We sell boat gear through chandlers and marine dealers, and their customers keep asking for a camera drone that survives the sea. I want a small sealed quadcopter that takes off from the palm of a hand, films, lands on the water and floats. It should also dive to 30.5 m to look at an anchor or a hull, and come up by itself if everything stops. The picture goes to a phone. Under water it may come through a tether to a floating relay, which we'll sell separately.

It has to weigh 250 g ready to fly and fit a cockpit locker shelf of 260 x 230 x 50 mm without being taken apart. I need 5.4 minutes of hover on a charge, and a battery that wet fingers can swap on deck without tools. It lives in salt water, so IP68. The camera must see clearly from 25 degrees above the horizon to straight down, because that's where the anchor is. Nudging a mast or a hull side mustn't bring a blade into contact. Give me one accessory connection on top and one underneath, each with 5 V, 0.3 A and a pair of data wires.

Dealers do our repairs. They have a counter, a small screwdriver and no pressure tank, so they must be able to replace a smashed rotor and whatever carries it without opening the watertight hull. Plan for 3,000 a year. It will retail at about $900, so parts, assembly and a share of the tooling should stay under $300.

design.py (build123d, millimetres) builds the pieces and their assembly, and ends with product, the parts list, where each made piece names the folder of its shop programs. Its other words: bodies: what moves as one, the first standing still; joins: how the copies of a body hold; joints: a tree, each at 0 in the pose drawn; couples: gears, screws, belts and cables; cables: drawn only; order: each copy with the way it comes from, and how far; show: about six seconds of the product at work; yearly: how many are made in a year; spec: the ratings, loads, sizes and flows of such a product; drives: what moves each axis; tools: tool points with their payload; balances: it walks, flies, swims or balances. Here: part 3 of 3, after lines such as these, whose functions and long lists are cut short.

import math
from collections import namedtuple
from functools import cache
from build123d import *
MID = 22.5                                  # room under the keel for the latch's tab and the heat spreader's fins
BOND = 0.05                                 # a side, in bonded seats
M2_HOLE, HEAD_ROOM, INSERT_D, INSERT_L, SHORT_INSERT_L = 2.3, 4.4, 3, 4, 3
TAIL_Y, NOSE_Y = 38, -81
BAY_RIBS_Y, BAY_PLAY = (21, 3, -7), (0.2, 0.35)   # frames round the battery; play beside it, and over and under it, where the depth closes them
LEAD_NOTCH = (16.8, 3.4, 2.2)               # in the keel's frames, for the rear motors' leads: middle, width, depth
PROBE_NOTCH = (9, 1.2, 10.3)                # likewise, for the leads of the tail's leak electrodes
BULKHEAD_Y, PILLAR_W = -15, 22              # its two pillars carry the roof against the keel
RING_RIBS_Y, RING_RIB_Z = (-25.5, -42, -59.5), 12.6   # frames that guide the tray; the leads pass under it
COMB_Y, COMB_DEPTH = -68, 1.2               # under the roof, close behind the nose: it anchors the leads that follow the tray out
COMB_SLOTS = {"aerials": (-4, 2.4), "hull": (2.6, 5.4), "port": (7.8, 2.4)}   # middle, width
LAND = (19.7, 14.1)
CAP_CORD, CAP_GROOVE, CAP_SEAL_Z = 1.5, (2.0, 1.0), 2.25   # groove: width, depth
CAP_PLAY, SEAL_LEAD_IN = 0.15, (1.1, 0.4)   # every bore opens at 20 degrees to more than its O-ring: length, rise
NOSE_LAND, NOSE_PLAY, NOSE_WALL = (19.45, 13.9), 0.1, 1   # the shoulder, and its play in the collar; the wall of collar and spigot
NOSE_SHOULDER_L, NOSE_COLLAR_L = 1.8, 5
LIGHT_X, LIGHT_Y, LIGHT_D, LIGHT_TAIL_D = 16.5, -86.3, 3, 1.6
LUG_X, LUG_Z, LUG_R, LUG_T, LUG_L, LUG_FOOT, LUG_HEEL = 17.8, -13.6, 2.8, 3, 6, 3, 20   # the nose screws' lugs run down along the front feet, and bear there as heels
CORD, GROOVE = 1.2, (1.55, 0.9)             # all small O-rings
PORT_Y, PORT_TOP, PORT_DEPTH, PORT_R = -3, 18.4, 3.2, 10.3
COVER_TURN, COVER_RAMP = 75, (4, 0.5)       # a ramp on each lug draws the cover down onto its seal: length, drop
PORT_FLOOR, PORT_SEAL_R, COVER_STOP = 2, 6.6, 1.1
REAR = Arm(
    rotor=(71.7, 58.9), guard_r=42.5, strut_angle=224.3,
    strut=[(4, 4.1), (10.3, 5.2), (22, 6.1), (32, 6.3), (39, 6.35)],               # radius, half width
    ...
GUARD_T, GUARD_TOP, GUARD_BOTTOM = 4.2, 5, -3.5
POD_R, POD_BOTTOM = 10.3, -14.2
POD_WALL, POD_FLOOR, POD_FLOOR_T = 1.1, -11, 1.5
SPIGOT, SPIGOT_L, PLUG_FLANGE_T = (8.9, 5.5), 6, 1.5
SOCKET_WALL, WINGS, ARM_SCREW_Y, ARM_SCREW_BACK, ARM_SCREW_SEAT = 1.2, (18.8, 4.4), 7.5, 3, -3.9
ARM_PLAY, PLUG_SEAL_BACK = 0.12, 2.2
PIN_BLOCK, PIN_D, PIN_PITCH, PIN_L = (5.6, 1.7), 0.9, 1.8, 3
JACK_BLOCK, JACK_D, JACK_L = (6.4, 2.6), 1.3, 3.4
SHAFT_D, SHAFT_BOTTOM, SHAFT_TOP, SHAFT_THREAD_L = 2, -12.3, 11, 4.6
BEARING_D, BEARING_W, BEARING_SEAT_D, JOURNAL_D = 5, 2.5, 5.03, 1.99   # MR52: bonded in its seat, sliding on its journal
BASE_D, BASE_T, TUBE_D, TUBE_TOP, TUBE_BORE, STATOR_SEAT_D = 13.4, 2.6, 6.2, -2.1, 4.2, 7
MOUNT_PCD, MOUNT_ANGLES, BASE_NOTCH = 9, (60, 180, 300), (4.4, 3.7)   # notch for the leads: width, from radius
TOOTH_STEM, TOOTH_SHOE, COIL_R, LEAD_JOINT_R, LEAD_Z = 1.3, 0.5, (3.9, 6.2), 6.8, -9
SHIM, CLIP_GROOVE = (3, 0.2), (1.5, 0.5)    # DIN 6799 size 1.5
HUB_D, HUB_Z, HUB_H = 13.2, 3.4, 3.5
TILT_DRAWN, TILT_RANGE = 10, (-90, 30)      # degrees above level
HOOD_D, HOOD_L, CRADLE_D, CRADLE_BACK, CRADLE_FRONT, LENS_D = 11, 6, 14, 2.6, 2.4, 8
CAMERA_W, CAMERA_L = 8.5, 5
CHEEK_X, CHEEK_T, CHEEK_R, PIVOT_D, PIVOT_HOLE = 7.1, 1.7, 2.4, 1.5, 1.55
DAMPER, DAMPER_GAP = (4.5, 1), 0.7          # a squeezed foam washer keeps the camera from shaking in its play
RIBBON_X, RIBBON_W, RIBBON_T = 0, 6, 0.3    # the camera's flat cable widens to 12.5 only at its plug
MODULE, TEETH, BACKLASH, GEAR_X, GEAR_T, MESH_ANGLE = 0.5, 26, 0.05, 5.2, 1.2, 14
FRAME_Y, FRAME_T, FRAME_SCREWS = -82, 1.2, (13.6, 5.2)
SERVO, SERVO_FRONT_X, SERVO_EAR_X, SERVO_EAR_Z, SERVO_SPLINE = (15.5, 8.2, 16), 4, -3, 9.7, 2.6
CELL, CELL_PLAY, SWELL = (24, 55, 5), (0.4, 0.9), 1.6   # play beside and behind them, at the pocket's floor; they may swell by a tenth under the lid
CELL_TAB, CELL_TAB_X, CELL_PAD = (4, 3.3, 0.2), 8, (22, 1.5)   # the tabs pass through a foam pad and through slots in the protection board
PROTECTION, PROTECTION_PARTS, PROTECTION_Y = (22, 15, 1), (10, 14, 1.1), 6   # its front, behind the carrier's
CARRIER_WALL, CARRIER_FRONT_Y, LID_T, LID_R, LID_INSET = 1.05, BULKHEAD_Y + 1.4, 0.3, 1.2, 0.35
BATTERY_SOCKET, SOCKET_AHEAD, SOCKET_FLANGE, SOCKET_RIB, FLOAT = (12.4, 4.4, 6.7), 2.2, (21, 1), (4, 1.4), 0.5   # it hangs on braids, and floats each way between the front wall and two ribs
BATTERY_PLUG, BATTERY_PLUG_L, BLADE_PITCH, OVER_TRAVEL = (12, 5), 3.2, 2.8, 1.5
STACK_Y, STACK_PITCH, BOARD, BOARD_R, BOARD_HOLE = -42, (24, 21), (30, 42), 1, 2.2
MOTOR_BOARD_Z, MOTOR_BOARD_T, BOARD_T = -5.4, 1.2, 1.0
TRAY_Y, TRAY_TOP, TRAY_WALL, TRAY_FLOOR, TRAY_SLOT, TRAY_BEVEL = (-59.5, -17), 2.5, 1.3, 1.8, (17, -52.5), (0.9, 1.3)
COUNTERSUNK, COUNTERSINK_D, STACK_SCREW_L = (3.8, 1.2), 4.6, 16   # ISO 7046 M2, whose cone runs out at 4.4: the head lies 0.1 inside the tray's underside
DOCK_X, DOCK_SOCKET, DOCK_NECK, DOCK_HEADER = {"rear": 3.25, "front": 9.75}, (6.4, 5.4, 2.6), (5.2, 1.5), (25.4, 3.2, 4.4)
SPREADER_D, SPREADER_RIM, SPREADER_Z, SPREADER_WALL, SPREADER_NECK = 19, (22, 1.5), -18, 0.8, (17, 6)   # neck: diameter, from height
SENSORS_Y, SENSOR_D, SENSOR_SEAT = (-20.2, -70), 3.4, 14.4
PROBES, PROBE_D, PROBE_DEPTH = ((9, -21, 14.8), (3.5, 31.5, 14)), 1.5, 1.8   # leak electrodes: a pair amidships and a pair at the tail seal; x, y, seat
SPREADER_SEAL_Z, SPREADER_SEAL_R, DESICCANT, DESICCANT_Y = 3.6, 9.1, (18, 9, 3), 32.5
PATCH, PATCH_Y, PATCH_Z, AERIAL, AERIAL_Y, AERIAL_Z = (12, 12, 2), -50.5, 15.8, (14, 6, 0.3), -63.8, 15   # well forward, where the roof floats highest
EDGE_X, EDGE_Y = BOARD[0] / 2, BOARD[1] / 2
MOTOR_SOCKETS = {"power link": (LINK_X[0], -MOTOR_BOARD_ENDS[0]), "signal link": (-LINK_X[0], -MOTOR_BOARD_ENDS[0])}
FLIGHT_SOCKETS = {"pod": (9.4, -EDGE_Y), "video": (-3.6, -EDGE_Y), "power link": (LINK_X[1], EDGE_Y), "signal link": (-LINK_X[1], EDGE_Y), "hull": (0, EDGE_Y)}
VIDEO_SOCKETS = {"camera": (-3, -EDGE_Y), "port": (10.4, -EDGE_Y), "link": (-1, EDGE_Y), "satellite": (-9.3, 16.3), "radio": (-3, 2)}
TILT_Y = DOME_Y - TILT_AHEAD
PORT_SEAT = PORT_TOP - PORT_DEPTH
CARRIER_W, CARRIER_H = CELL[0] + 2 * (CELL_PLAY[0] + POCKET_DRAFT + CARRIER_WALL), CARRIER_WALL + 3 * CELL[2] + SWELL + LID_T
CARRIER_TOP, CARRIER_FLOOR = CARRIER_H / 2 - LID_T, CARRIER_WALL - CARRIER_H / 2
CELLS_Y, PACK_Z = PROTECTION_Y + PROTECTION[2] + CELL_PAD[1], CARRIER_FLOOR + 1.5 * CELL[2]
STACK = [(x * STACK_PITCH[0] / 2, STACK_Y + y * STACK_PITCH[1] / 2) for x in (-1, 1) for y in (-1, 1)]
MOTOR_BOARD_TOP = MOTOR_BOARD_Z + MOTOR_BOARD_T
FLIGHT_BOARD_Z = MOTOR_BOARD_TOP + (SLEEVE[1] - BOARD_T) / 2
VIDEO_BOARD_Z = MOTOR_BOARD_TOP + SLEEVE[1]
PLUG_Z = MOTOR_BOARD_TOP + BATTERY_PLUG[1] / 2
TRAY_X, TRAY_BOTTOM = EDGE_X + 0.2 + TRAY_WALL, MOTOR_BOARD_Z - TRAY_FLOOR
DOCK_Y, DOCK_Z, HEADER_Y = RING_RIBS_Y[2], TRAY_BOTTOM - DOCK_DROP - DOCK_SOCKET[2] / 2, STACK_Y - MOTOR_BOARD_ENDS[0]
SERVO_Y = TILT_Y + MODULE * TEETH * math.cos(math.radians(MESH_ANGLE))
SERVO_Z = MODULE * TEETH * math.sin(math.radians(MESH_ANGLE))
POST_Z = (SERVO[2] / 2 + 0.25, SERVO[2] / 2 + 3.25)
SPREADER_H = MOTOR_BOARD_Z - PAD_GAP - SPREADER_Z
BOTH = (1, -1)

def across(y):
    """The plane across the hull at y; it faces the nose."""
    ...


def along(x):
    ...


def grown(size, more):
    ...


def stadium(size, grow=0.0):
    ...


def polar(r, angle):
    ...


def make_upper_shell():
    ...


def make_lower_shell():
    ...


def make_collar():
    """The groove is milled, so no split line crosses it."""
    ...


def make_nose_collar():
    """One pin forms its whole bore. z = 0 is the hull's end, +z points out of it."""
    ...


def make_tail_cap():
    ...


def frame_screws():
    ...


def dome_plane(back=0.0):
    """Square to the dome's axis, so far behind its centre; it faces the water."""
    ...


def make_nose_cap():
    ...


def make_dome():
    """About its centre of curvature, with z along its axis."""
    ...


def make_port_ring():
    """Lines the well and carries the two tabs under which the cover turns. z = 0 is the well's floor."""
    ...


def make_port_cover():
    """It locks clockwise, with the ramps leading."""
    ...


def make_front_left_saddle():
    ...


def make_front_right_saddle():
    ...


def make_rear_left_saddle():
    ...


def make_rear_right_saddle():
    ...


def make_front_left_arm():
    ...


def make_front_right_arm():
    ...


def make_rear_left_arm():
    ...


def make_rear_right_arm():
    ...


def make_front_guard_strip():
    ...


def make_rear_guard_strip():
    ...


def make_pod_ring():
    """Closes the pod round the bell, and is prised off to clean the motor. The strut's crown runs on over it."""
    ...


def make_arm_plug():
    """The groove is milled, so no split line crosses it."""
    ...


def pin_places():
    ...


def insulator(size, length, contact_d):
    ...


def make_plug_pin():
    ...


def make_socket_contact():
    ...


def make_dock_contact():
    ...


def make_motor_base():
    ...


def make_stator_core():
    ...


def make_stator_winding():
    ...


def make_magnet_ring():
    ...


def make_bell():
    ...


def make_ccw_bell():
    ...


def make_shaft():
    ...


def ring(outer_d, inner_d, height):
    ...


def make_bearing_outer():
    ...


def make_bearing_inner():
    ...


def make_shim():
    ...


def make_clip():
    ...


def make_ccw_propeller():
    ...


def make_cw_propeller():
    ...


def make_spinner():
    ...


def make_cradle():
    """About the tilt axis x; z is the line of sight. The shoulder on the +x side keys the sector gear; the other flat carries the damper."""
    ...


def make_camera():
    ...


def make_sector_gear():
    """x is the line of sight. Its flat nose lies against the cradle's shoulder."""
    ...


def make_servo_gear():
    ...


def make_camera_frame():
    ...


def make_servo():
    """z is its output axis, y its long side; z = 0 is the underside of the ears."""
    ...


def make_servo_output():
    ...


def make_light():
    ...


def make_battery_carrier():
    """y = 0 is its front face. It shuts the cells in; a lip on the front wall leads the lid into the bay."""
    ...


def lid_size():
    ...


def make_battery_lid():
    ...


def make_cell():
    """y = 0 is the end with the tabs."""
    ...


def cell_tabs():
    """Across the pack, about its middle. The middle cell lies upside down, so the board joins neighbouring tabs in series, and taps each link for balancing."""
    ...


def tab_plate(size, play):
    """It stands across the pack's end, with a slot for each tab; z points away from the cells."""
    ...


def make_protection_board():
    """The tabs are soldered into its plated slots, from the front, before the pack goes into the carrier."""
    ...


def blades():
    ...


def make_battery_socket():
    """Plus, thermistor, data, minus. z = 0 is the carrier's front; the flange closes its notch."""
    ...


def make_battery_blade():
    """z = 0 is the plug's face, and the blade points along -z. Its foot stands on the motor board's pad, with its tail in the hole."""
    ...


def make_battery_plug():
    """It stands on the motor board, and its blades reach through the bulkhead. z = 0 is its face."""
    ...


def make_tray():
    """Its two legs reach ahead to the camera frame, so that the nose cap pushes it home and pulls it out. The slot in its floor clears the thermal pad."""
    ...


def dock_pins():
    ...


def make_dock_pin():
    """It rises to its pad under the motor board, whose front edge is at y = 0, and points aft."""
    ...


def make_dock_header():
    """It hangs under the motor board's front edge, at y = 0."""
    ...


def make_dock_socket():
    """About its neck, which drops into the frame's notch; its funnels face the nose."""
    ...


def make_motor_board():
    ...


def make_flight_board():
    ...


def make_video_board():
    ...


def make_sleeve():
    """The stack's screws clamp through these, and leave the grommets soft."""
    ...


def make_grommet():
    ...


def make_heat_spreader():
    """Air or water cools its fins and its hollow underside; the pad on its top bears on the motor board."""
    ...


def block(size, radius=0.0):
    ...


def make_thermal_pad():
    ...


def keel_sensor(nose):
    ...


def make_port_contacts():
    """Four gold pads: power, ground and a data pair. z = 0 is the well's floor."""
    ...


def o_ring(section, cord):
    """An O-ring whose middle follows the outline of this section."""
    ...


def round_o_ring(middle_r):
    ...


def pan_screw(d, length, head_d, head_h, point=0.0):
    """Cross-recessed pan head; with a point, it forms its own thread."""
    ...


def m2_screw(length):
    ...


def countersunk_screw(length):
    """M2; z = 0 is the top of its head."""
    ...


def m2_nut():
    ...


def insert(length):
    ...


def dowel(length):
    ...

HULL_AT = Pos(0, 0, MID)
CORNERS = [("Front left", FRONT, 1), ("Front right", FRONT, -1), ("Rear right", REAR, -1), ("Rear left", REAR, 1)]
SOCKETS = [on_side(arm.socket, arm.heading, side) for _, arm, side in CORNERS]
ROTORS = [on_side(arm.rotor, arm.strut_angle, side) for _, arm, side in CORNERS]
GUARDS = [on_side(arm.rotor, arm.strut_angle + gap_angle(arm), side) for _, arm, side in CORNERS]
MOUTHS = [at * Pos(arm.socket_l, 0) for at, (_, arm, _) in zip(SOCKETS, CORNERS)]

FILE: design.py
PLUGS = [at * along(0.1 + PLUG_FLANGE_T).location * Rot(0, 180, 0) for at in MOUTHS]

JACKS = [at * along(-SPIGOT_L - 0.2 - JACK_L).location for at in MOUTHS]
ARM_SCREWS = [at * Pos(-ARM_SCREW_BACK, s * ARM_SCREW_Y) for at in MOUTHS for s in BOTH]
FLIP = Rot(0, 180, 0)
FORWARD, AFT = Rot(90, 0, 0), Rot(-90, 0, 0)                                           # z toward the nose; toward the tail
LEFTWARD = Plane((0, 0, 0), x_dir=(0, -1, 0), z_dir=(-1, 0, 0)).location               # x toward the nose, y up
TAIL_AT, NOSE_AT = HULL_AT * Pos(0, TAIL_Y) * AFT, HULL_AT * Pos(0, NOSE_Y) * FORWARD
PORTS = [HULL_AT * turn * Pos(0, PORT_Y, PORT_SEAT) for turn in (Rot(0, 0, 0), FLIP)]
TILT_AT = HULL_AT * Pos(0, TILT_Y)
CRADLE_AT = TILT_AT * Rot(90 - TILT_DRAWN, 0, 0)
SERVO_AXIS = HULL_AT * Pos(0, SERVO_Y, SERVO_Z)
LUGS = [HULL_AT * Pos(s * LUG_X, NOSE_Y, LUG_Z) * FORWARD for s in BOTH]
POSTS = [HULL_AT * Pos(x, y) for x, y in STACK]
BEARINGS = [at * Pos(0, 0, z) for at in ROTORS for z in (POD_FLOOR, TUBE_TOP - BEARING_W)]
CARRIER_AT = HULL_AT * Pos(0, CARRIER_FRONT_Y)
PACK_AT = CARRIER_AT * Pos(0, CELLS_Y, PACK_Z)
BATTERY_PLUG_AT = CARRIER_AT * Pos(0, -SOCKET_AHEAD - OVER_TRAVEL) * FORWARD
SPREADER_AT = HULL_AT * Pos(0, STACK_Y, SPREADER_Z)
DOCKS = [HULL_AT * Pos(side * DOCK_X["rear" if arm is REAR else "front"], DOCK_Y, DOCK_Z) for _, arm, side in CORNERS]
FRAME_BACK = HULL_AT * Pos(0, FRAME_Y + FRAME_T)


def copies(piece, places):
    return [at * piece for at in places]


if __name__ == "__main__":
    assembly = Compound(children=[
        HULL_AT * FLIP * make_lower_shell(),  # Lower shell-1
        HULL_AT * make_upper_shell(),  # Upper shell-1
        TAIL_AT * make_collar(),  # Collar-1
        NOSE_AT * make_nose_collar(),  # Nose collar-1
        TAIL_AT * Pos(0, 0, CAP_SEAL_Z) * o_ring(grown(LAND, (CAP_PLAY - CAP_GROOVE[1]) / 2), CAP_CORD),  # Cap O-ring-1
        NOSE_AT * Pos(0, 0, -NOSE_SHOULDER_L - CAP_GROOVE[0] / 2) * o_ring(grown(NOSE_LAND, (NOSE_PLAY - CAP_GROOVE[1]) / 2), CAP_CORD),  # Nose O-ring-1
        HULL_AT * make_tail_cap(),  # Tail cap-1
        HULL_AT * make_nose_cap(),  # Nose cap-1
        *copies(insert(INSERT_L), LUGS + [at * Pos(0, 0, -WINGS[1] / 2) * FLIP for at in ARM_SCREWS]),  # Insert
        *copies(m2_screw(6), [at * Pos(0, 0, LUG_T) for at in LUGS]),  # Nose screw
        *copies(make_port_ring(), PORTS),  # Port ring
        *copies(make_port_cover(), PORTS),  # Port cover
        *copies(make_port_contacts(), PORTS),  # Port contacts
        *copies(round_o_ring(PORT_SEAL_R), [at * Pos(0, 0, -GROOVE[1] / 2) for at in PORTS]),  # Port O-ring
        HULL_AT * dome_plane().location * make_dome(),  # Dome-1
        *copies(make_light(), [HULL_AT * Pos(s * LIGHT_X, LIGHT_Y) * FORWARD for s in BOTH]),  # Light
        HULL_AT * make_camera_frame(),  # Camera frame-1
        *copies(pan_screw(1.7, 5, 3.2, 1.4, 1.4), [FRAME_BACK * Pos(x, 0, z) * AFT for x, z in frame_screws() if z < 0]),  # Frame screw
        *copies(pan_screw(1.7, 6, 3.2, 1.4, 1.4), [FRAME_BACK * Pos(x, TRAY_WALL, z) * AFT for x, z in frame_screws() if z > 0]),  # Tray screw
        CRADLE_AT * make_cradle(),  # Cradle-1
        CRADLE_AT * make_camera(),  # Camera-1
        TILT_AT * along(DAMPER_GAP - CHEEK_X - DAMPER[1]).location * ring(DAMPER[0], PIVOT_D + 0.1, DAMPER[1]),  # Damper-1
        TILT_AT * Pos(GEAR_X + GEAR_T, 0) * LEFTWARD * Rot(0, 0, TILT_DRAWN) * make_sector_gear(),  # Sector gear-1
        *copies(dowel(5), [TILT_AT * Rot(0, s * 90, 0) * Pos(0, 0, CAMERA_W / 2 + 0.15) for s in BOTH]),  # Pivot pin
        HULL_AT * Pos(0, SERVO_Y) * along(SERVO_EAR_X).location * make_servo(),  # Servo-1
        SERVO_AXIS * along(SERVO_FRONT_X).location * make_servo_output(),  # Servo output-1
        SERVO_AXIS * along(GEAR_X).location * make_servo_gear(),  # Servo gear-1
        SERVO_AXIS * along(GEAR_X + GEAR_T).location * pan_screw(1.6, 3, 3.2, 1.3),  # Gear screw-1
        *copies(pan_screw(1.4, 4, 2.7, 1.15, 1.1), [HULL_AT * Pos(0, SERVO_Y, s * SERVO_EAR_Z) * along(SERVO_EAR_X).location * FLIP for s in BOTH]),  # Servo screw
        CARRIER_AT * make_battery_carrier(),  # Battery carrier-1
        CARRIER_AT * Pos(0, CARRIER_WALL + BOND + lid_size()[1] / 2, CARRIER_TOP) * make_battery_lid(),  # Battery lid-1
        *copies(make_cell(), [PACK_AT * Pos(0, 0, k * CELL[2]) for k in (-1, 0, 1)]),  # Cell
        *copies(block((CELL_TAB[0], CELL_TAB[2], CELL_TAB[1])), [PACK_AT * FORWARD * Pos(*place) for place in cell_tabs()]),  # Cell tab
        PACK_AT * FORWARD * tab_plate((CELL_PAD[0], PROTECTION[1], CELL_PAD[1]), 0.1),  # Cell pad-1
        PACK_AT * FORWARD * Pos(0, 0, CELL_PAD[1]) * make_protection_board(),  # Protection board-1
        CARRIER_AT * FORWARD * make_battery_socket(),  # Battery socket-1
        BATTERY_PLUG_AT * make_battery_plug(),  # Battery plug-1
        *copies(make_battery_blade(), [BATTERY_PLUG_AT * Pos(*place) for place in blades()]),  # Battery blade
        HULL_AT * Pos(0, DESICCANT_Y) * along(CARRIER_W / 2 - BOND).location * block(DESICCANT, 2),  # Desiccant-1
        SPREADER_AT * make_heat_spreader(),  # Heat spreader-1
        SPREADER_AT * Pos(0, 0, SPREADER_SEAL_Z) * round_o_ring(SPREADER_SEAL_R),  # Spreader O-ring-1
        SPREADER_AT * Pos(0, 0, SPREADER_H) * make_thermal_pad(),  # Thermal pad-1
        HULL_AT * make_tray(),  # Tray-1
        HULL_AT * Pos(0, STACK_Y, MOTOR_BOARD_Z) * make_motor_board(),  # Motor board-1
        HULL_AT * Pos(0, HEADER_Y) * make_dock_header(),  # Dock header-1
        *copies(make_dock_pin(), [HULL_AT * Pos(x, HEADER_Y) for x in dock_pins()]),  # Dock pin
        *copies(make_dock_socket(), DOCKS),  # Dock socket
        *copies(make_dock_contact(), [at * across(DOCK_SOCKET[1] / 2).location * Pos(*place) for at in DOCKS for place in pin_places()]),  # Dock contact
        HULL_AT * Pos(0, STACK_Y, FLIGHT_BOARD_Z) * make_flight_board(),  # Flight board-1
        HULL_AT * Pos(0, STACK_Y, VIDEO_BOARD_Z) * make_video_board(),  # Video board-1
        *copies(make_sleeve(), [at * Pos(0, 0, MOTOR_BOARD_TOP) for at in POSTS]),  # Sleeve
        *copies(make_grommet(), [at * Pos(0, 0, FLIGHT_BOARD_Z) for at in POSTS]),  # Grommet
        *copies(countersunk_screw(STACK_SCREW_L), [at * Pos(0, 0, TRAY_BOTTOM + COUNTERSINK_D / 2 - 1 - COUNTERSUNK[1]) * FLIP for at in POSTS]),  # Stack screw
        *copies(m2_nut(), [at * Pos(0, 0, VIDEO_BOARD_Z + BOARD_T) for at in POSTS]),  # Stack nut
        *copies(insert(SHORT_INSERT_L), [at * Pos(0, 0, HUB_Z + HUB_H) * FLIP for at in ROTORS]),  # Short insert
        HULL_AT * Pos(0, SENSORS_Y[0], -SENSOR_SEAT) * keel_sensor(3.4),  # Pressure sensor-1
        HULL_AT * Pos(0, SENSORS_Y[1], -SENSOR_SEAT) * keel_sensor(2.3),  # Range sensor-1
        *copies(dowel(4), [HULL_AT * Pos(s * x, y, -seat - PROBE_DEPTH) for x, y, seat in PROBES for s in BOTH]),  # Leak electrode
        HULL_AT * Pos(0, PATCH_Y, PATCH_Z - PATCH[2]) * block(PATCH, 1.5),  # Satellite aerial-1
        HULL_AT * Pos(0, AERIAL_Y, AERIAL_Z - AERIAL[2]) * block(AERIAL, 1),  # Radio aerial-1
        SOCKETS[0] * make_front_left_saddle(),  # Front left saddle-1
        SOCKETS[1] * make_front_right_saddle(),  # Front right saddle-1
        SOCKETS[2] * make_rear_right_saddle(),  # Rear right saddle-1
        SOCKETS[3] * make_rear_left_saddle(),  # Rear left saddle-1
        SOCKETS[0] * make_front_left_arm(),  # Front left arm-1
        SOCKETS[1] * make_front_right_arm(),  # Front right arm-1
        SOCKETS[2] * make_rear_right_arm(),  # Rear right arm-1
        SOCKETS[3] * make_rear_left_arm(),  # Rear left arm-1
        *copies(make_front_guard_strip(), GUARDS[:2]),  # Front guard strip
        *copies(make_rear_guard_strip(), GUARDS[2:]),  # Rear guard strip
        *copies(insulator(JACK_BLOCK, JACK_L, JACK_D), JACKS),  # Socket insert
        *copies(make_socket_contact(), [at * Pos(*place) for at in JACKS for place in pin_places()]),  # Socket contact
        *copies(make_arm_plug(), PLUGS),  # Arm plug
        *copies(insulator(PIN_BLOCK, PLUG_FLANGE_T + SPIGOT_L, PIN_D), PLUGS),  # Pin insert
        *copies(make_plug_pin(), [at * Pos(*place) for at in PLUGS for place in pin_places()]),  # Plug pin
        *copies(o_ring(stadium(SPIGOT, BOND - GROOVE[1] / 2), CORD), [at * Pos(0, 0, PLUG_FLANGE_T + SPIGOT_L - PLUG_SEAL_BACK) for at in PLUGS]),  # Plug O-ring
        *copies(m2_screw(5), [at * Pos(0, 0, ARM_SCREW_SEAT) * FLIP for at in ARM_SCREWS]),  # Arm screw
        *copies(make_pod_ring(), ROTORS),  # Pod ring
        *copies(make_motor_base(), ROTORS),  # Motor base
        *copies(m2_screw(4), [at * Pos(*polar(MOUNT_PCD / 2, angle), POD_FLOOR - POD_FLOOR_T) * FLIP for at in ROTORS for angle in MOUNT_ANGLES]),  # Motor screw
        *copies(make_stator_core(), ROTORS),  # Stator core
        *copies(make_stator_winding(), ROTORS),  # Stator winding
        *copies(make_bearing_outer(), BEARINGS),  # Bearing outer
        *copies(make_bearing_inner(), BEARINGS),  # Bearing inner
        *copies(make_magnet_ring(), ROTORS),  # Magnet ring
        *copies(make_bell(), ROTORS[0::2]),  # Bell
        *copies(make_ccw_bell(), ROTORS[1::2]),  # CCW bell
        *copies(make_shaft(), ROTORS),  # Shaft
        *copies(make_shim(), [at * Pos(0, 0, POD_FLOOR - SHIM[1]) for at in ROTORS]),  # Shim
        *copies(make_clip(), [at * Pos(0, 0, POD_FLOOR - SHIM[1] - CLIP_GROOVE[1] + 0.05) for at in ROTORS]),  # Clip
        *copies(make_cw_propeller(), ROTORS[0::2]),  # CW propeller
        *copies(make_ccw_propeller(), ROTORS[1::2]),  # CCW propeller
        *copies(make_spinner(), ROTORS),  # Spinner
    ])


# ---------------------------------------------------------------- the product

SILVER, GRAPHITE, BLACK = "#c9cacb paint", "#333436 plastic", "#151516 plastic"


def made(name, material, finish, **more):
    return name, {"folder": name.lower().replace(" ", "_"), "material": material, "finish": finish, **more}


def bought(name, what, material=None, finish=None, grams=None, **more):
    entry = {"bought": what, "material": material, "finish": finish, "grams": grams, **more}
    return name, {key: value for key, value in entry.items() if value is not None}


def m2_thread(male, start, end):
    return {"male": male, "d": 2, "pitch": 0.4, "from": start, "to": end}


STATOR = "wound stator 1404, 9 slots, 3500 rpm/V, 8 A, epoxy coated"
BEARING = "ball bearing MR52 2 x 5 x 2.5, ceramic"
PIN_INSERT, SOCKET_INSERT = "3-pole pin insert, gold plated, 10 A", "3-pole socket insert, gold plated, 10 A"
BLADE_HEADER = "4-pole right-angle blade header for a board, through-hole tails, 35 A"
PIN_HEADER = "12-pole right-angle pin header for a board, surface mount, gold plated, 10 A a pole"
CRIMP_SOCKET = "3-pole crimp socket with floating contacts, gold plated, 10 A a pole"
CELL_NAME = "lithium polymer cell 502455, 3.7 V, 600 mAh, 75 C, with nickel tabs"
MODULE_NAME = "3S protection, gauge and balancing module, 35 A, with tab slots, thermistor and a floating blade socket on braids"
TILT_SERVO = "micro servo 2 g, 5 V, 0.03 N m, with potentiometer"
PIECES = dict([
    made("Lower shell", "PC", SILVER), made("Upper shell", "PC", SILVER),
    made("Tail cap", "PC", SILVER), made("Nose cap", "PC", SILVER), made("Collar", "PBT-GF30", GRAPHITE), made("Nose collar", "PC", GRAPHITE),
    made("Port ring", "PC", SILVER), made("Port cover", "PC", SILVER), made("Dome", "PC", "clear"),
    made("Camera frame", "acetal (POM)", BLACK), made("Cradle", "PA6-GF30", BLACK),
    made("Sector gear", "PA6", BLACK), made("Servo gear", "acetal (POM)", "white plastic"),
    made("Battery carrier", "PC-ABS V0", GRAPHITE), made("Battery lid", "PC", GRAPHITE), made("Tray", "PC", BLACK), made("Heat spreader", "aluminium 6061-T6", "grey anodised"),
    made("Motor board", "FR4", "green"), made("Flight board", "FR4", "green"), made("Video board", "FR4", "green"),
    *[made(f"{corner} saddle", "PC", GRAPHITE) for corner, _, _ in CORNERS],
    *[made(f"{corner} arm", "PA6-GF30", GRAPHITE) for corner, _, _ in CORNERS],
    made("Front guard strip", "PA6-GF30", GRAPHITE), made("Rear guard strip", "PA6-GF30", GRAPHITE),
    made("Arm plug", "PA6-GF30", BLACK), made("Pod ring", "PA6-GF30", "#252628 plastic"),
    made("Motor base", "aluminium 6061-T6", "black anodised",
         threads=[m2_thread(False, [*polar(MOUNT_PCD / 2, angle), POD_FLOOR], [*polar(MOUNT_PCD / 2, angle), POD_FLOOR + BASE_T]) for angle in MOUNT_ANGLES]),
    made("Bell", "aluminium 6061-T6", "black anodised"), made("CCW bell", "aluminium 6061-T6", "black anodised"),
    made("Shaft", "stainless steel 316", "stainless steel", threads=[m2_thread(True, [0, 0, SHAFT_TOP], [0, 0, SHAFT_TOP - SHAFT_THREAD_L])]),
    made("CW propeller", "PC", "clear"), made("CCW propeller", "PC", "clear"), made("Spinner", "PC", "#0c0c0d plastic"),
    bought("Stator core", STATOR, "electrical steel", "#5c8a3a paint", 2.0), bought("Stator winding", STATOR, "copper", "copper", 1.5),
    bought("Magnet ring", "12-pole neodymium N42SH magnet ring 17.2 x 5 in a steel yoke, coated", "steel", "nickel", 2.3),
    bought("Bearing outer", BEARING, "ceramic", "stainless steel", 0.12), bought("Bearing inner", BEARING, "ceramic", "stainless steel", 0.05),
    bought("Shim", "shim ring 2 x 3 x 0.2", "stainless steel 316", "stainless steel"), bought("Clip", "DIN6799 1.5", "stainless steel 316", "stainless steel"),
    # The M2 screws and the shaft's thread carry a nylon locking patch. Motor screws and the shaft's knurl go in wet with a barrier sealant,
    # which fills both joints and keeps sea water off their bare aluminium; each rotor is then balanced with putty in its bell
    bought("Motor screw", "ISO7045 M2x4", "stainless steel 316", "stainless steel"), bought("Arm screw", "ISO7045 M2x5", "stainless steel 316", "stainless steel"),
    bought("Nose screw", "ISO7045 M2x6", "stainless steel 316", "stainless steel"), bought("Stack nut", "ISO4032 M2", "stainless steel 316", "stainless steel"),
    bought("Stack screw", "countersunk screw ISO 7046 M2 x 16", "stainless steel 316", "stainless steel", threads=[m2_thread(True, [0, 0, -STACK_SCREW_L], [0, 0, -COUNTERSUNK[1]])]),
    bought("Gear screw", "ISO7045 M1.6x3"), bought("Frame screw", "TAPPING 1.7x5"), bought("Tray screw", "TAPPING 1.7x6"), bought("Servo screw", "TAPPING 1.4x4"),
    bought("Insert", "INSERT M2x4", "stainless steel 316", "stainless steel"), bought("Short insert", "INSERT M2x3", "stainless steel 316", "stainless steel"),
    bought("Pivot pin", "ISO2338 1.5x5", "stainless steel 316", "stainless steel"), bought("Leak electrode", "ISO2338 1.5x4", "stainless steel 316", "stainless steel"),
    bought("Cap O-ring", "O-ring 33 x 1.5, NBR 70", "rubber NBR", "black rubber"), bought("Nose O-ring", "O-ring 32 x 1.5, NBR 70", "rubber NBR", "black rubber"),
    bought("Plug O-ring", "O-ring 5.5 x 1.2, NBR 70", "rubber NBR", "black rubber"),
    bought("Port O-ring", "O-ring 12 x 1.2, silicone 50, greased", "silicone", "black rubber"), bought("Spreader O-ring", "ORING 17x1.2", "rubber NBR", "black rubber"),
    bought("Pin insert", PIN_INSERT, "PBT-GF30", BLACK), bought("Plug pin", PIN_INSERT, "brass", "gold"),
    bought("Socket insert", SOCKET_INSERT, "PBT-GF30", BLACK), bought("Socket contact", SOCKET_INSERT, "brass", "gold"),
    bought("Port contacts", "4-pole contact pad block, gold plated, 2 A", "PBT-GF30", "gold", 0.25),
    bought("Battery plug", BLADE_HEADER, "PBT-GF30", "yellow plastic"), bought("Battery blade", BLADE_HEADER, "brass", "gold"),
    bought("Dock header", PIN_HEADER, "PBT-GF30", BLACK), bought("Dock pin", PIN_HEADER, "brass", "gold"),
    bought("Dock socket", CRIMP_SOCKET, "PBT-GF30", BLACK), bought("Dock contact", CRIMP_SOCKET, "brass", "gold"),
    bought("Cell", CELL_NAME, "aluminium laminate", "aluminium", 13), bought("Cell tab", CELL_NAME, "nickel", "nickel"),
    bought("Protection board", MODULE_NAME, "FR4", "#1b4f8a plastic", 2), bought("Battery socket", MODULE_NAME, "PBT-GF30", "yellow plastic"),
    bought("Cell pad", "self-adhesive foam pad 22 x 15 x 1.5, slit for the tabs", "foam", "black rubber"), bought("Damper", "self-adhesive foam washer 1.6 x 4.5 x 1", "foam", "black rubber"),
    # Under water the dome shows the whole scene 33 mm ahead of the lens, and in air 190 mm
    bought("Camera", "camera module OV5640, 8.5 x 8.5, wide-angle macro lens, autofocus from 25 mm, flat cable 6 wide, 3.3 V 0.4 W", "PC", "#0a0f0a plastic", 0.7),
    bought("Servo", TILT_SERVO, "PC", "#23408e plastic", 1.9),
    bought("Servo output", TILT_SERVO, "acetal (POM)", "white plastic", 0.1, threads=[{"male": False, "d": 1.6, "pitch": 0.35, "from": [0, 0, GEAR_X + GEAR_T - SERVO_FRONT_X - 0.1], "to": [0, 0, -0.7]}]),
    bought("Light", "white LED 3 V 0.3 W with 3 mm lens", "PC", "white plastic", 0.05),
    bought("Pressure sensor", "pressure sensor MS5837-30BA on its carrier, gel filled, 3.3 V", "stainless steel 316", "stainless steel", 0.3),
    bought("Range sensor", "time-of-flight range sensor behind a sealed window, 3.3 V", "PC", BLACK, 0.2),
    bought("Satellite aerial", "ceramic GNSS patch antenna 12 x 12 x 2", "ceramic", "#d9c9a8 plastic", 1.4),
    bought("Radio aerial", "flexible 2.4 GHz antenna 14 x 6, self-adhesive", "PET", BLACK, 0.1),
    bought("Thermal pad", "self-adhesive graphite-over-foam thermal pad 13 x 13 x 2.2, ramped, in an insulating polyimide skin for sliding contact", "foam", "#4a4c50 rubber", 0.15),
    bought("Grommet", "silicone damping grommet 3 x 9 for a 4 mm hole", "silicone", "#d9482b rubber"),
    bought("Sleeve", "aluminium spacer sleeve 3 x 2.2 x 9", "aluminium 6061-T6", "aluminium"), bought("Desiccant", "self-adhesive silica gel sachet 0.4 g", "paper", "white plastic", 0.4),
])


def each(name, *numbers):
    return [f"{name}-{k}" for k in numbers]


def three(name, k):
    return each(name, 3 * k - 2, 3 * k - 1, 3 * k)


def at_point(place, *point):
    return list((place * Pos(*point)).position)


def at_way(place, *way):
    return list((place * Pos(*way)).position - place.position)


def put(copies_, way=None, travel=30, **more):
    names = [copies_] if isinstance(copies_, str) else copies_
    return {"put": names, **({"from": list(way), "travel": travel} if way else {}), **more}


def group(name, *steps):
    return {"group": name, "steps": list(steps)}


ABOVE, BELOW, AHEAD, BEHIND, LEFT, RIGHT = (0, 0, 1), (0, 0, -1), (0, -1, 0), (0, 1, 0), (1, 0, 0), (-1, 0, 0)
PROPELLERS = ["CW propeller-1", "CCW propeller-1", "CW propeller-2", "CCW propeller-2"]
BELLS = ["Bell-1", "CCW bell-1", "Bell-2", "CCW bell-2"]
STRIPS = each("Front guard strip", 1, 2) + each("Rear guard strip", 1, 2)
ROTOR_NAMES = [f"{corner.lower()} rotor" for corner, _, _ in CORNERS]
SHELLS = ["Lower shell-1", "Upper shell-1"]
FOUR = (1, 2, 3, 4)
BATTERY_BLADES, DOCK_PINS, CELL_TABS = each("Battery blade", *FOUR), each("Dock pin", *range(1, 13)), each("Cell tab", *range(1, 7))

BODIES = {"frame": SHELLS, "camera": ["Cradle-1", "Camera-1", "Sector gear-1", "Damper-1", "Pivot pin-1", "Pivot pin-2"], "servo output": ["Servo output-1", "Servo gear-1", "Gear screw-1"]}
# Hull and guards are bonded with marine epoxy. The inserts are knurled and heat-set, not pressed cold
JOINS = [[*SHELLS, "glue"], ["Tail cap-1", "Lower shell-1", "snap"], *[[name, "Motor board-1", "solder"] for name in BATTERY_BLADES + DOCK_PINS],
         *[[collar, half, "glue"] for collar in ("Collar-1", "Nose collar-1") for half in SHELLS],
         *[[name, "Lower shell-1", "press"] for name in each("Insert", 1, 2)],
         *[[name, "Lower shell-1", "glue"] for name in ("Port ring-2", "Port contacts-2", "Heat spreader-1", "Pressure sensor-1", "Range sensor-1", *each("Leak electrode", *FOUR))],
         *[[name, "Upper shell-1", "glue"] for name in ("Port ring-1", "Port contacts-1", "Satellite aerial-1", "Radio aerial-1")],
         *[[name, "Nose cap-1", "glue"] for name in ("Dome-1", "Light-1", "Light-2")],
         ["Camera-1", "Cradle-1", "glue"], *[[name, "Cradle-1", "glue"] for name in ("Pivot pin-1", "Pivot pin-2", "Sector gear-1", "Damper-1")],
         *[[name, "Battery carrier-1", "glue"] for name in ("Cell-1", "Battery lid-1", "Desiccant-1", "Tail cap-1")], *[[tab, "Protection board-1", "solder"] for tab in CELL_TABS],
         ["Cell-2", "Cell-1", "glue"], ["Cell-3", "Cell-2", "glue"], ["Cell pad-1", "Protection board-1", "glue"], ["Thermal pad-1", "Heat spreader-1", "glue"]]
for k, (corner, _, _) in enumerate(CORNERS, 1):
    saddle_name, arm_name, races = f"{corner} saddle-1", f"{corner} arm-1", (2 * k - 1, 2 * k)
    BODIES[ROTOR_NAMES[k - 1]] = [f"{name}-{k}" for name in ("Magnet ring", "Shaft", "Shim", "Clip", "Spinner", "Short insert")] + each("Bearing inner", *races) + [BELLS[k - 1], PROPELLERS[k - 1]]
    JOINS += [*[[saddle_name, half, "glue"] for half in SHELLS], [f"Socket insert-{k}", saddle_name, "glue"], *[[name, saddle_name, "press"] for name in each("Insert", 2 * k + 1, 2 * k + 2)],
              [f"Arm plug-{k}", arm_name, "glue"], [f"Pin insert-{k}", f"Arm plug-{k}", "glue"], [f"Pod ring-{k}", arm_name, "snap"], [STRIPS[k - 1], arm_name, "glue"],
              [f"Stator core-{k}", f"Motor base-{k}", "glue"], *[[name, f"Motor base-{k}", "glue"] for name in each("Bearing outer", *races)],
              [f"Magnet ring-{k}", BELLS[k - 1], "glue"], [f"Shaft-{k}", BELLS[k - 1], "press"],
              [f"Short insert-{k}", f"Spinner-{k}", "press"], [f"Dock socket-{k}", "Lower shell-1", "glue"]]


def saddle_steps(k):
    """Each saddle goes into the open keel with its finished leads and their socket."""
    corner = CORNERS[k - 1][0]
    return [group(f"saddle {k}", put(f"{corner} saddle-1"), put(each("Insert", 2 * k + 1, 2 * k + 2), BELOW, 6), put([f"Socket insert-{k}", *three("Socket contact", k)], at_way(SOCKETS[k - 1], 1, 0, 0), 12)),
            put(f"@saddle {k}", ABOVE, 25), put([f"Dock socket-{k}", *three("Dock contact", k)], ABOVE, 15)]


def arm_steps(k):
    corner, outward = CORNERS[k - 1][0], at_way(SOCKETS[k - 1], 1, 0, 0)
    inward = [-v for v in outward]
    race = lambda n: [f"Bearing outer-{n}", f"Bearing inner-{n}"]
    return [group(f"rotor {k}", put(BELLS[k - 1]), put(f"Magnet ring-{k}", BELOW, 8), put(f"Shaft-{k}", BELOW, 20)),
            group(f"motor {k}", put(f"Motor base-{k}"), put(race(2 * k - 1), BELOW, 5), put(race(2 * k), ABOVE, 5), put([f"Stator core-{k}", f"Stator winding-{k}"], ABOVE, 10),
                  put(f"@rotor {k}", ABOVE, 15), put(f"Shim-{k}", BELOW, 3), put(f"Clip-{k}", at_way(ROTORS[k - 1], -1, 0, 0), 10)),
            group(f"plug {k}", put(f"Arm plug-{k}"), put([f"Pin insert-{k}", *three("Plug pin", k)], outward, 12), put(f"Plug O-ring-{k}", inward, 8)),
            group(f"spinner {k}", put(f"Spinner-{k}"), put(f"Short insert-{k}", BELOW, 5)),
            group(f"arm {k}", put(f"{corner} arm-1"), put(STRIPS[k - 1], BELOW, 15), put(f"@motor {k}", ABOVE, 20), put(three("Motor screw", k), BELOW, 8), put(f"Pod ring-{k}", ABOVE, 15),
                  put(f"@plug {k}", inward, 25), put(PROPELLERS[k - 1], ABOVE, 10), put(f"@spinner {k}", ABOVE, 8)),
            put(f"@arm {k}", outward, 15), put(each("Arm screw", 2 * k - 1, 2 * k), BELOW, 10)]


def port_steps(k, way):
    return [put(f"Port contacts-{k}", way, 8), put(f"Port O-ring-{k}", way, 6), put(f"Port ring-{k}", way, 6)]


ORDER = [
    put("Lower shell-1"), put(each("Leak electrode", *FOUR) + ["Pressure sensor-1", "Range sensor-1"], ABOVE, 20), put(each("Insert", 1, 2), AHEAD, 6), *port_steps(2, BELOW),
    put(["Collar-1", "Nose collar-1"], ABOVE, 25), *[step for k in (3, 4, 1, 2) for step in saddle_steps(k)],
    group("roof", put("Upper shell-1"), put(["Satellite aerial-1", "Radio aerial-1"], BELOW, 20), *port_steps(1, ABOVE)), put("@roof", ABOVE, 25),
    put("Cap O-ring-1", BEHIND, 6),
    group("cradle", put("Cradle-1"), put("Camera-1", at_way(CRADLE_AT, 0, 0, -1), 12), put("Sector gear-1", LEFT, 5), put("Damper-1", RIGHT, 5)),
    group("servo", put(["Servo-1", "Servo output-1"]), put("Servo gear-1", LEFT, 8), put("Gear screw-1", LEFT, 8)),
    group("gimbal", put("Camera frame-1"), put("@cradle", AHEAD, 15), put("Pivot pin-1", LEFT, 8), put("Pivot pin-2", RIGHT, 8), put("@servo", BEHIND, 15), put(each("Servo screw", 1, 2), RIGHT, 8)),
    group("motor board", put("Motor board-1"), put(["Battery plug-1", *BATTERY_BLADES], ABOVE, 5), put(["Dock header-1", *DOCK_PINS], BELOW, 5)),
    group("flight board", put("Flight board-1"), put(each("Grommet", *FOUR), ABOVE, 10), put(each("Sleeve", *FOUR), ABOVE, 10)),
    group("pod and tray", put("Nose cap-1"), put(["Light-1", "Light-2", "Dome-1"], AHEAD, 6), put("Nose O-ring-1", BEHIND, 6), put("@gimbal", BEHIND, 20),
          put(each("Frame screw", 1, 2), BEHIND, 12), put("Tray-1", BEHIND, 15), put(each("Tray screw", 1, 2), BEHIND, 12),
          put("@motor board", path=[[0, -1, 0], [0, 0, 20]]), put(each("Stack screw", *FOUR), BELOW, 16), put("@flight board", ABOVE, 15), put("Video board-1", ABOVE, 10), put(each("Stack nut", *FOUR), ABOVE, 5)),
    put("@pod and tray", AHEAD, 80), put(each("Nose screw", 1, 2), AHEAD, 10),
    group("spreader", put("Heat spreader-1"), put("Spreader O-ring-1", ABOVE, 10), put("Thermal pad-1", ABOVE, 5)), put("@spreader", BELOW, 15),
    group("pack", *[put([f"Cell-{k}", *CELL_TABS[2 * k - 2:2 * k]], ABOVE if k > 1 else None, 10) for k in (1, 2, 3)], put("Cell pad-1", AHEAD, 6), put(["Protection board-1", "Battery socket-1"], AHEAD, 6)),
    group("battery", put("Battery carrier-1"), put("@pack", ABOVE, 20), put("Battery lid-1", ABOVE, 5), put("Desiccant-1", LEFT, 5), put("Tail cap-1", BEHIND, 30)), put("@battery", BEHIND, 75),
    *[put(f"Port cover-{k}", way, 6, turn={"at": at_point(PORTS[k - 1], 0, 0, 0), "axis": list(way), "angle": COVER_TURN}) for k, way in ((1, ABOVE), (2, BELOW))],
    *[step for k in FOUR for step in arm_steps(k)],
]

# Supply rails
#   11.1 V, 18 A at full thrust and 32 A at the peak: cells (45 A) -> tabs -> protection board, braids and blade plug (35 A) -> motor board -> 1.5 A fuse -> three pairs of the power link
#   5 V, 2 A: step-down converter on the flight board -> servo, lights, three pairs of the video link, and each port through a switch that limits it to 0.35 A
#   3.3 V: a regulator each on the motor board (its two controllers), the flight board (controller, sensors) and the video board (radio, camera, flash, satellite receiver)
# On and off: a magnet held to the hull closes a reed switch that starts the 5 V converter, and the flight controller then holds it on. Held there again, or after ten idle minutes,
#   it lets go: both converters stop and the four bridges sleep, so the shut craft draws about 25 uA. The motor board's converter runs only while the signal link's MOTOR_ON is high
# Loads and inputs
#   four motors: one 8 A bridge in 3x PWM with phase current sensing each on the motor board -> 10 A dock -> three 24 AWG leads to the saddle's 10 A socket,
#     three from the arm's plug, potted at both ends and in the strut's channel; no brakes, no encoders. In air they run field-oriented on the back EMF.
#     Under water (about 250 rpm to hold a depth, 1,450 at most) that is too small, so they run in step with a sine current that is regulated to twice the propeller's torque
#   servo and two lights: the flight board's pod plug; pressure sensor, range sensor, both pairs of leak electrodes and keel port: its hull plug; battery thermistor and gauge: the signal link
#   camera (flat cable), top port and both aerials: video board. The hull's leads are taped under the roof as far as the comb, and run back aft from there:
#     they follow the tray for 84 mm, and it is clear of the hull at 64. Pushed home, it draws them straight again
#   link: Wi-Fi in the air and afloat. Under water the top port's RS-485 pair carries commands and video up the tether of the floating relay, which is sold apart;
#     without the relay it dives to a set depth for a set time. Either way it records to 1 GB of flash, three charges' worth
#   stop: the flight board's DRVOFF line, pulled up on the motor board, cuts all four bridges, and the craft floats up: under water on a leak, low charge,
#     watchdog reset, the end of the set time or a tether that falls silent. The loss of Wi-Fi under water is no stop


def cable(d, colour, *points):
    """points: (x, y, z) about the hull's middle plane, each with its direction if it has one, or a ready entry."""
    entry = lambda p: p if isinstance(p[0], str) else ["frame", [p[0], p[1], p[2] + MID], *([list(p[3])] if len(p) > 3 else [])]
    return {"d": d, "finish": f"{colour} rubber", "through": [entry(p) for p in points]}


def harness(colours, spread, *points):
    """Thin wires side by side along one way."""
    for n, colour in enumerate(colours):
        shift = Vector(spread) * WIRE_PITCH * (n - (len(colours) - 1) / 2)
        yield cable(WIRE_D, colour, *[(*(Vector(p[:3]) + shift), *p[3:]) for p in points])


def via(place, point, way=None, body="frame"):
    return [body, at_point(place, *point), *([at_way(place, *way)] if way else [])]


def motor_socket(name, way):
    x, y = MOTOR_SOCKETS[name]
    return x, STACK_Y + y, MOTOR_BOARD_TOP + PLUG_HEIGHT, way


def flight_socket(name, way, shift=0.0):
    x, y = FLIGHT_SOCKETS[name]
    return x + shift, STACK_Y + y, FLIGHT_PLUG_Z, way


def video_socket(name, way, higher=0.0):
    x, y = VIDEO_SOCKETS[name]
    return x, STACK_Y + y, VIDEO_PLUG_Z + higher, way


def phase_leads(k):
    """Three leads from the stator to the arm's plug, and three from the saddle, under the tray and round the heat spreader, to its socket in the dock."""
    _, arm, side = CORNERS[k]
    rotor, mouth, (rear_rib, middle_rib, _) = ROTORS[k], MOUTHS[k], RING_RIBS_Y
    for n, colour in zip((-1, 0, 1), ("black", "red", "yellow")):
        t, pin, lane = 1.1 * n * side, -PIN_PITCH * n * side, 1.1 * n
        entry = (-1, 0, 0) if arm is REAR else (-1, -0.6 * side, 0)
        turn_in = [] if arm is REAR else [via(rotor, (arm.guard_r - 2.2, t + 0.4 * side, -0.9))]
        yield cable(1, "black", via(rotor, (LEAD_JOINT_R, t, LEAD_Z), (1, 0, 0)), via(rotor, (POD_R + 1.6, t, LEAD_Z + 0.7)), via(rotor, (19, t, -4.6)),
                    via(rotor, (arm.guard_r - GUARD_T - 2, t, -1.5), (1, 0, 0.05)), *turn_in, via(mouth, (0.1 + PLUG_FLANGE_T, pin, 0), entry))
        if arm is REAR:
            head, notch_x = -20.9 - 0.5 * n, LEAD_NOTCH[0] + lane
            run = [(notch_x, BAY_RIBS_Y[1], -0.2, AHEAD), (notch_x, BAY_RIBS_Y[2], -1.2, (0, -1, -0.2)), (18.4 + lane, BULKHEAD_Y, -5.8), (15.6 + lane, -20.5, -8.8),
                   (11.2 + lane, rear_rib - 1.5, -9.4, (-0.2, -1, 0)), (10.8 + lane, middle_rib, -9.4, AHEAD), (7.4 + 1.2 * n, -50 - 0.5 * n, -9.4)]
        else:
            head = -12.6
            run = [(19.2 - 0.5 * n, -31.4 - 1.7 * n, -3.5, BELOW), (16.3 + 0.6 * n, -34.4 - 1.2 * n, -8.6, (-0.7, -0.7, -0.15)), (11.3 + lane, middle_rib, -8.3, AHEAD)]
        run = [(side * x, y, z, *[(side * u, v, w) for u, v, w in way]) for x, y, z, *way in run]
        yield cable(1, colour, *[via(mouth, (x, pin, 0), (-1, 0, 0)) for x in (-SPIGOT_L - 0.2 - JACK_L, head)], *run,
                    via(DOCKS[k], (PIN_PITCH * n * side, DOCK_SOCKET[1] / 2, 0), AHEAD))


def u_turn(x, y, start, end, way):
    """A half circle from the height start to the height end, in a lead that comes to y along this way."""
    return (x, y, start, way), (x, y + way[1] * abs(end - start) / 2, (start + end) / 2, ABOVE if end > start else BELOW), (x, y, end, (0, -way[1], 0))


def motor_link(name):
    """From the motor board's front edge, back under the flight board and round its rear edge: long enough to leave it free on its grommets."""
    (x, front, low, _), (end, back, high, _), lane = motor_socket(name, AHEAD), flight_socket(name, AHEAD), FLIGHT_BOARD_Z - 1
    return harness(SIX_WIRES, LEFT, motor_socket(name, AHEAD), *u_turn(x, front - PLUG_BACK, low, lane, AHEAD), (x, back - 8, lane, BEHIND),
                   *u_turn(end, back + PLUG_BACK, lane, high, BEHIND), flight_socket(name, AHEAD))


def through_comb(x, lane):
    """Ahead under the roof's frames at the height lane, through the comb, and back aft."""
    return (x, RING_RIBS_Y[0], lane, AHEAD), (x, DOCK_Y, lane, AHEAD), *u_turn(x, COMB_FRONT_Y, COMB_Z, COMB_Z - 2.7, AHEAD)


def hull_lead(colours, place, *start):
    """From a keel fitting up through the bulkhead's window to the comb, and from there over the video board down to the hull plug; place: its middle in the row of ten wires."""
    shift, x = place * WIRE_PITCH, COMB_SLOTS["hull"][0]
    way = [(14.1, BULKHEAD_Y + 0.3, -7.5, ABOVE), (14.1, BULKHEAD_Y + 0.3, 7.5, ABOVE), (11, -18.5, 10.2), (4.4, -21.5, 11.4), *through_comb(x, RING_RIB_Z - 0.4),
           (x, DOCK_Y + 4, 8.8, BEHIND), (x, -30, 8.6), *u_turn(0, BACK_Y + PLUG_BACK, 8.6, FLIGHT_PLUG_Z, BEHIND), flight_socket("hull", AHEAD)]
    return harness(colours, LEFT, *start, *[(p[0] + shift, *p[1:]) for p in way])


def coax(start, place, r, *end):
    """From an aerial through the comb, round a level bend of this radius and back aft; place: off the slot's middle."""
    x = COMB_SLOTS["aerials"][0] + place
    return cable(0.8, "black", *start, (x, COMB_FRONT_Y, COMB_Z, AHEAD), (x - r, COMB_FRONT_Y - r, 11.9, RIGHT), (x - 2 * r, COMB_FRONT_Y, 10.4, BEHIND), *end)


def probe_lead(s):
    """Each electrode at the tail is wired to the one amidships on its side, so water at either pair gives the alarm."""
    (x, y, _), (tail_x, tail_y, _) = PROBES
    lane = [(s * PROBE_NOTCH[0], frame_y, 0.4 - PROBE_NOTCH[2], AHEAD) for frame_y in BAY_RIBS_Y]
    return cable(WIRE_D, "white", (s * tail_x, tail_y, PROBE_TOPS[1], (s, -1, 0.8)), *lane, (s * 12.8, BULKHEAD_Y, -10.8, AHEAD), (s * x, y, PROBE_TOPS[0], (-s, -0.8, -0.8)))


def pack_leads(s):
    """A flat braid of 3 mm2 and a thin wire on each side, slack between the floating socket and the protection board."""
    (width, height, _), board = BATTERY_SOCKET, CARRIER_FRONT_Y + PROTECTION_Y
    yield cable(0.8, "red" if s > 0 else "black", (s * width / 2, board - 2, PLUG_Z - 1.4, (s, 0, 0)), (s * 11, board - 1.6, PACK_Z, ABOVE), (s * CELL_TAB_X, board - 0.4, PACK_Z + CELL[2] / 2, (-s, 0.3, 0)))
    yield cable(WIRE_D, "white", (s * BLADE_PITCH / 2, board - 2.6, PLUG_Z + height / 2, ABOVE), (s * BLADE_PITCH / 2, board - 3, 3.5, ABOVE), (s * BLADE_PITCH / 2, board - PROTECTION_PARTS[2], 5.5, BEHIND))


WIRE_D, WIRE_PITCH, FOUR_WIRES = 0.39, 0.5, ("red", "black", "green", "white")   # 32 AWG, as the JST SUR plugs take
SIX_WIRES = ("red", "black", "white", "yellow", "green", "blue")
PORT_BACK_Z, LIGHT_BACK_Y, SENSOR_TOP = PORT_SEAT - PORT_FLOOR - 0.2, LIGHT_Y + 1.6, 1.2 - SENSOR_SEAT
PROBE_TOPS = [4 - seat - PROBE_DEPTH for _, _, seat in PROBES]
COMB_FRONT_Y, COMB_Z, TAPE_Y = COMB_Y - 0.7, RING_RIB_Z + COMB_DEPTH / 2, -27   # the port's and the radio's leads are taped to the video board there
PLUG_BACK, PLUG_HEIGHT = 1.2, 0.6           # where the wires leave a plug: beyond the board's edge, and over the board
FLIGHT_PLUG_Z, VIDEO_PLUG_Z = FLIGHT_BOARD_Z + BOARD_T + PLUG_HEIGHT, VIDEO_BOARD_Z + BOARD_T + PLUG_HEIGHT
FRONT_Y, BACK_Y, LINK_Z, RIBBON_Z = STACK_Y - EDGE_Y, STACK_Y + EDGE_Y, VIDEO_BOARD_Z - 1, POST_Z[1] + RIBBON_T / 2 + 0.05
CABLES = [
    *[lead for k in range(4) for lead in phase_leads(k)],
    *motor_link("power link"), *motor_link("signal link"),
    *harness(SIX_WIRES + FOUR_WIRES, LEFT, flight_socket("video", AHEAD), *u_turn(FLIGHT_SOCKETS["video"][0], FRONT_Y - PLUG_BACK, FLIGHT_PLUG_Z, LINK_Z, AHEAD),
             *u_turn(VIDEO_SOCKETS["link"][0], BACK_Y + PLUG_BACK, LINK_Z, VIDEO_PLUG_Z, BEHIND), video_socket("link", AHEAD)),
    *harness(("red", "brown", "orange"), ABOVE, (-5, SERVO_Y + SERVO[1] / 2, 4.4, BEHIND), (-1, -66.8, 4.6, LEFT), (7, -66.8, 4.6, LEFT), (11.4, -70.5, 3.4, AHEAD), (9.4, -72.8, 2.2, RIGHT),
             (7.4, -70, 1.4, BEHIND), flight_socket("pod", BEHIND, -2)),
    *harness(("red", "black"), ABOVE, (LIGHT_X, LIGHT_BACK_Y, 0, BEHIND), (15.7, -80.3, -0.3), (13.2, -73, 0), flight_socket("pod", BEHIND, 2.4)),
    *harness(("red", "black"), ABOVE, (-LIGHT_X, LIGHT_BACK_Y, 0, BEHIND), (-15.7, -80.3, -0.3), (-13.4, -73, 0), (-8, -66.8, 2.6, LEFT), (7.6, -66.8, 2.6, LEFT), flight_socket("pod", BEHIND, 0.8)),
    *harness(FOUR_WIRES, LEFT, (0, SENSORS_Y[1], SENSOR_TOP, (0, 0.6, 1)), (-2.4, -66, -11.4), (-DOCK_X["rear"], DOCK_Y, -11.4, BEHIND), (-8, -51, -10.9), (-10.2, STACK_Y, -10.5, BEHIND),
             (-7, RING_RIBS_Y[0] - 2, -10.7), (-1, SENSORS_Y[0] - 1.5, SENSOR_TOP, (0.4, 0.5, -1))),          # the range sensor joins the pressure sensor's bus
    *hull_lead(FOUR_WIRES, -3, (0, SENSORS_Y[0], SENSOR_TOP, (0.5, 0, 1)), (7, -18.5, -10.6), (13.2, -17, -10.2)),
    *hull_lead(("white",), -0.5, (-PROBES[0][0], PROBES[0][1], PROBE_TOPS[0], (0.5, 0, 1)), (0, -19, -10.2), (9, -18, -10)),
    *hull_lead(("white",), 0.5, (*PROBES[0][:2], PROBE_TOPS[0], (0.3, 0.3, 1)), (12.4, -17.4, -10.2)),
    *[probe_lead(s) for s in BOTH], *[lead for s in BOTH for lead in pack_leads(s)],
    *hull_lead(FOUR_WIRES, 3, (0, PORT_Y, -PORT_BACK_Z, (0, -0.6, 1)), (0, BAY_RIBS_Y[2], -11.7, AHEAD), (5, -10.6, -11.7), (12.6, -12.4, -11)),
    *harness(FOUR_WIRES, LEFT, (0, PORT_Y, PORT_BACK_Z, (0, -0.6, -1)), (0, BAY_RIBS_Y[2], 11.7, AHEAD), (8, -11.5, 11.7), (13.4, BULKHEAD_Y, 11.6, AHEAD),
             *through_comb(COMB_SLOTS["port"][0], RING_RIB_Z - 1.3), *u_turn(COMB_SLOTS["port"][0], TAPE_Y - 1, 10.9, 8.55, BEHIND), (8.6, DOCK_Y + 4, 8.7),
             *u_turn(VIDEO_SOCKETS["port"][0], FRONT_Y - PLUG_BACK, 8.8, VIDEO_PLUG_Z, AHEAD), video_socket("port", BEHIND)),
    coax([(0, PATCH_Y, PATCH_Z - PATCH[2], (-0.4, -0.8, -0.5)), (-3.5, DOCK_Y, RING_RIB_Z - 0.6, AHEAD)], 0.5, 3.6, (-10.4, -36, 9.4), video_socket("satellite", (0.1, 1, -0.1), 0.9)),
    coax([(-4.5, AERIAL_Y + 2, AERIAL_Z - AERIAL[2], (0, -1, -0.5))], -0.5, 2.6, (-6.6, TAPE_Y, 10.2, BEHIND), (-3.8, TAPE_Y + 2.8, 10, LEFT), (-1, TAPE_Y, 9.8, AHEAD), (-1.4, -33, 9.4),
         video_socket("radio", (-0.3, -1, -0.1), 2)),
    cable(RIBBON_T, "orange", via(CRADLE_AT, (RIBBON_X, -1, -CRADLE_BACK), (0, 0, -1), "camera"), (RIBBON_X, -81.5, 2.6, ABOVE), (RIBBON_X, -83.2, 8.6, ABOVE), (RIBBON_X, -83.2, 10.2, ABOVE),
          (RIBBON_X, FRAME_Y, RIBBON_Z, BEHIND), (RIBBON_X, SERVO_Y + 2, RIBBON_Z, BEHIND), (-1.2, -70, 9), video_socket("camera", BEHIND)),
]

SPIN = 14 * 360
product = {
    "name": "ISA sealed quadcopter camera drone",
    "yearly": 3000,
    "balances": True,
    "pieces": PIECES,
    "bodies": BODIES,
    "joins": JOINS,
    "joints": [*[{"name": name, "type": "hinge", "on": "frame", "moves": name, "at": at_point(at, 0, 0, 0), "axis": [0, 0, 1]} for name, at in zip(ROTOR_NAMES, ROTORS)],
               {"name": "camera tilt", "type": "hinge", "on": "frame", "moves": "camera", "at": at_point(TILT_AT, 0, 0, 0), "axis": [-1, 0, 0], "range": [end - TILT_DRAWN for end in TILT_RANGE]},
               {"name": "servo", "type": "hinge", "on": "frame", "moves": "servo output", "at": at_point(SERVO_AXIS, 0, 0, 0), "axis": [-1, 0, 0]}],
    "couples": [{"follows": "servo", "drive": "camera tilt", "ratio": -1, "between": ["Servo gear-1", "Sector gear-1"]}],
    # 3500 rpm/V is 2.7 mN m an ampere: 3 A rated, 8 A peak. A hover takes 6 mN m at most; 30,000 rpm takes 11 and gives 1.4 N a propeller, twice the weight in all.
    "drives": [*[{"joint": name, "by": [f"Stator winding-{k}", f"Magnet ring-{k}"], "rated": 0.008, "peak": 0.021, "speed": 30000 * 6, "brake": False} for k, name in enumerate(ROTOR_NAMES, 1)],
               {"joint": "camera tilt", "by": ["Servo-1", "Servo output-1"], "rated": 0.015, "peak": 0.03, "speed": 60, "brake": False}],
    "tools": [{"on": "Camera-1", "at": at_point(CRADLE_AT, 0, 0, HOOD_L), "payload_kg": 0}],
    "cables": CABLES,
    "order": ORDER,
    "show": [{"move": {"camera tilt": tilt - TILT_DRAWN, **{name: step * SPIN * (1 if k % 2 else -1) for k, name in enumerate(ROTOR_NAMES)}}, "seconds": 1.5, "steady": True, "light": True}
             for step, tilt in ((0.25, 30), (1, -90), (0.75, -45), (1.25, TILT_DRAWN))],
    # It displaces 288 cm3, so it comes up by itself when the motors stop. It then lies on its guards, 12 degrees nose up in the sea and up to 22 in fresh water,
    # with the lens and both aerials above the waterline. The rear rotors level it in the water, and all four lift it clear.
    "spec": {"size": [235, 202, 41], "grams": 250, "volts": 11.1, "watts": 65, "ip": 68, "run_hours": 0.09},
}
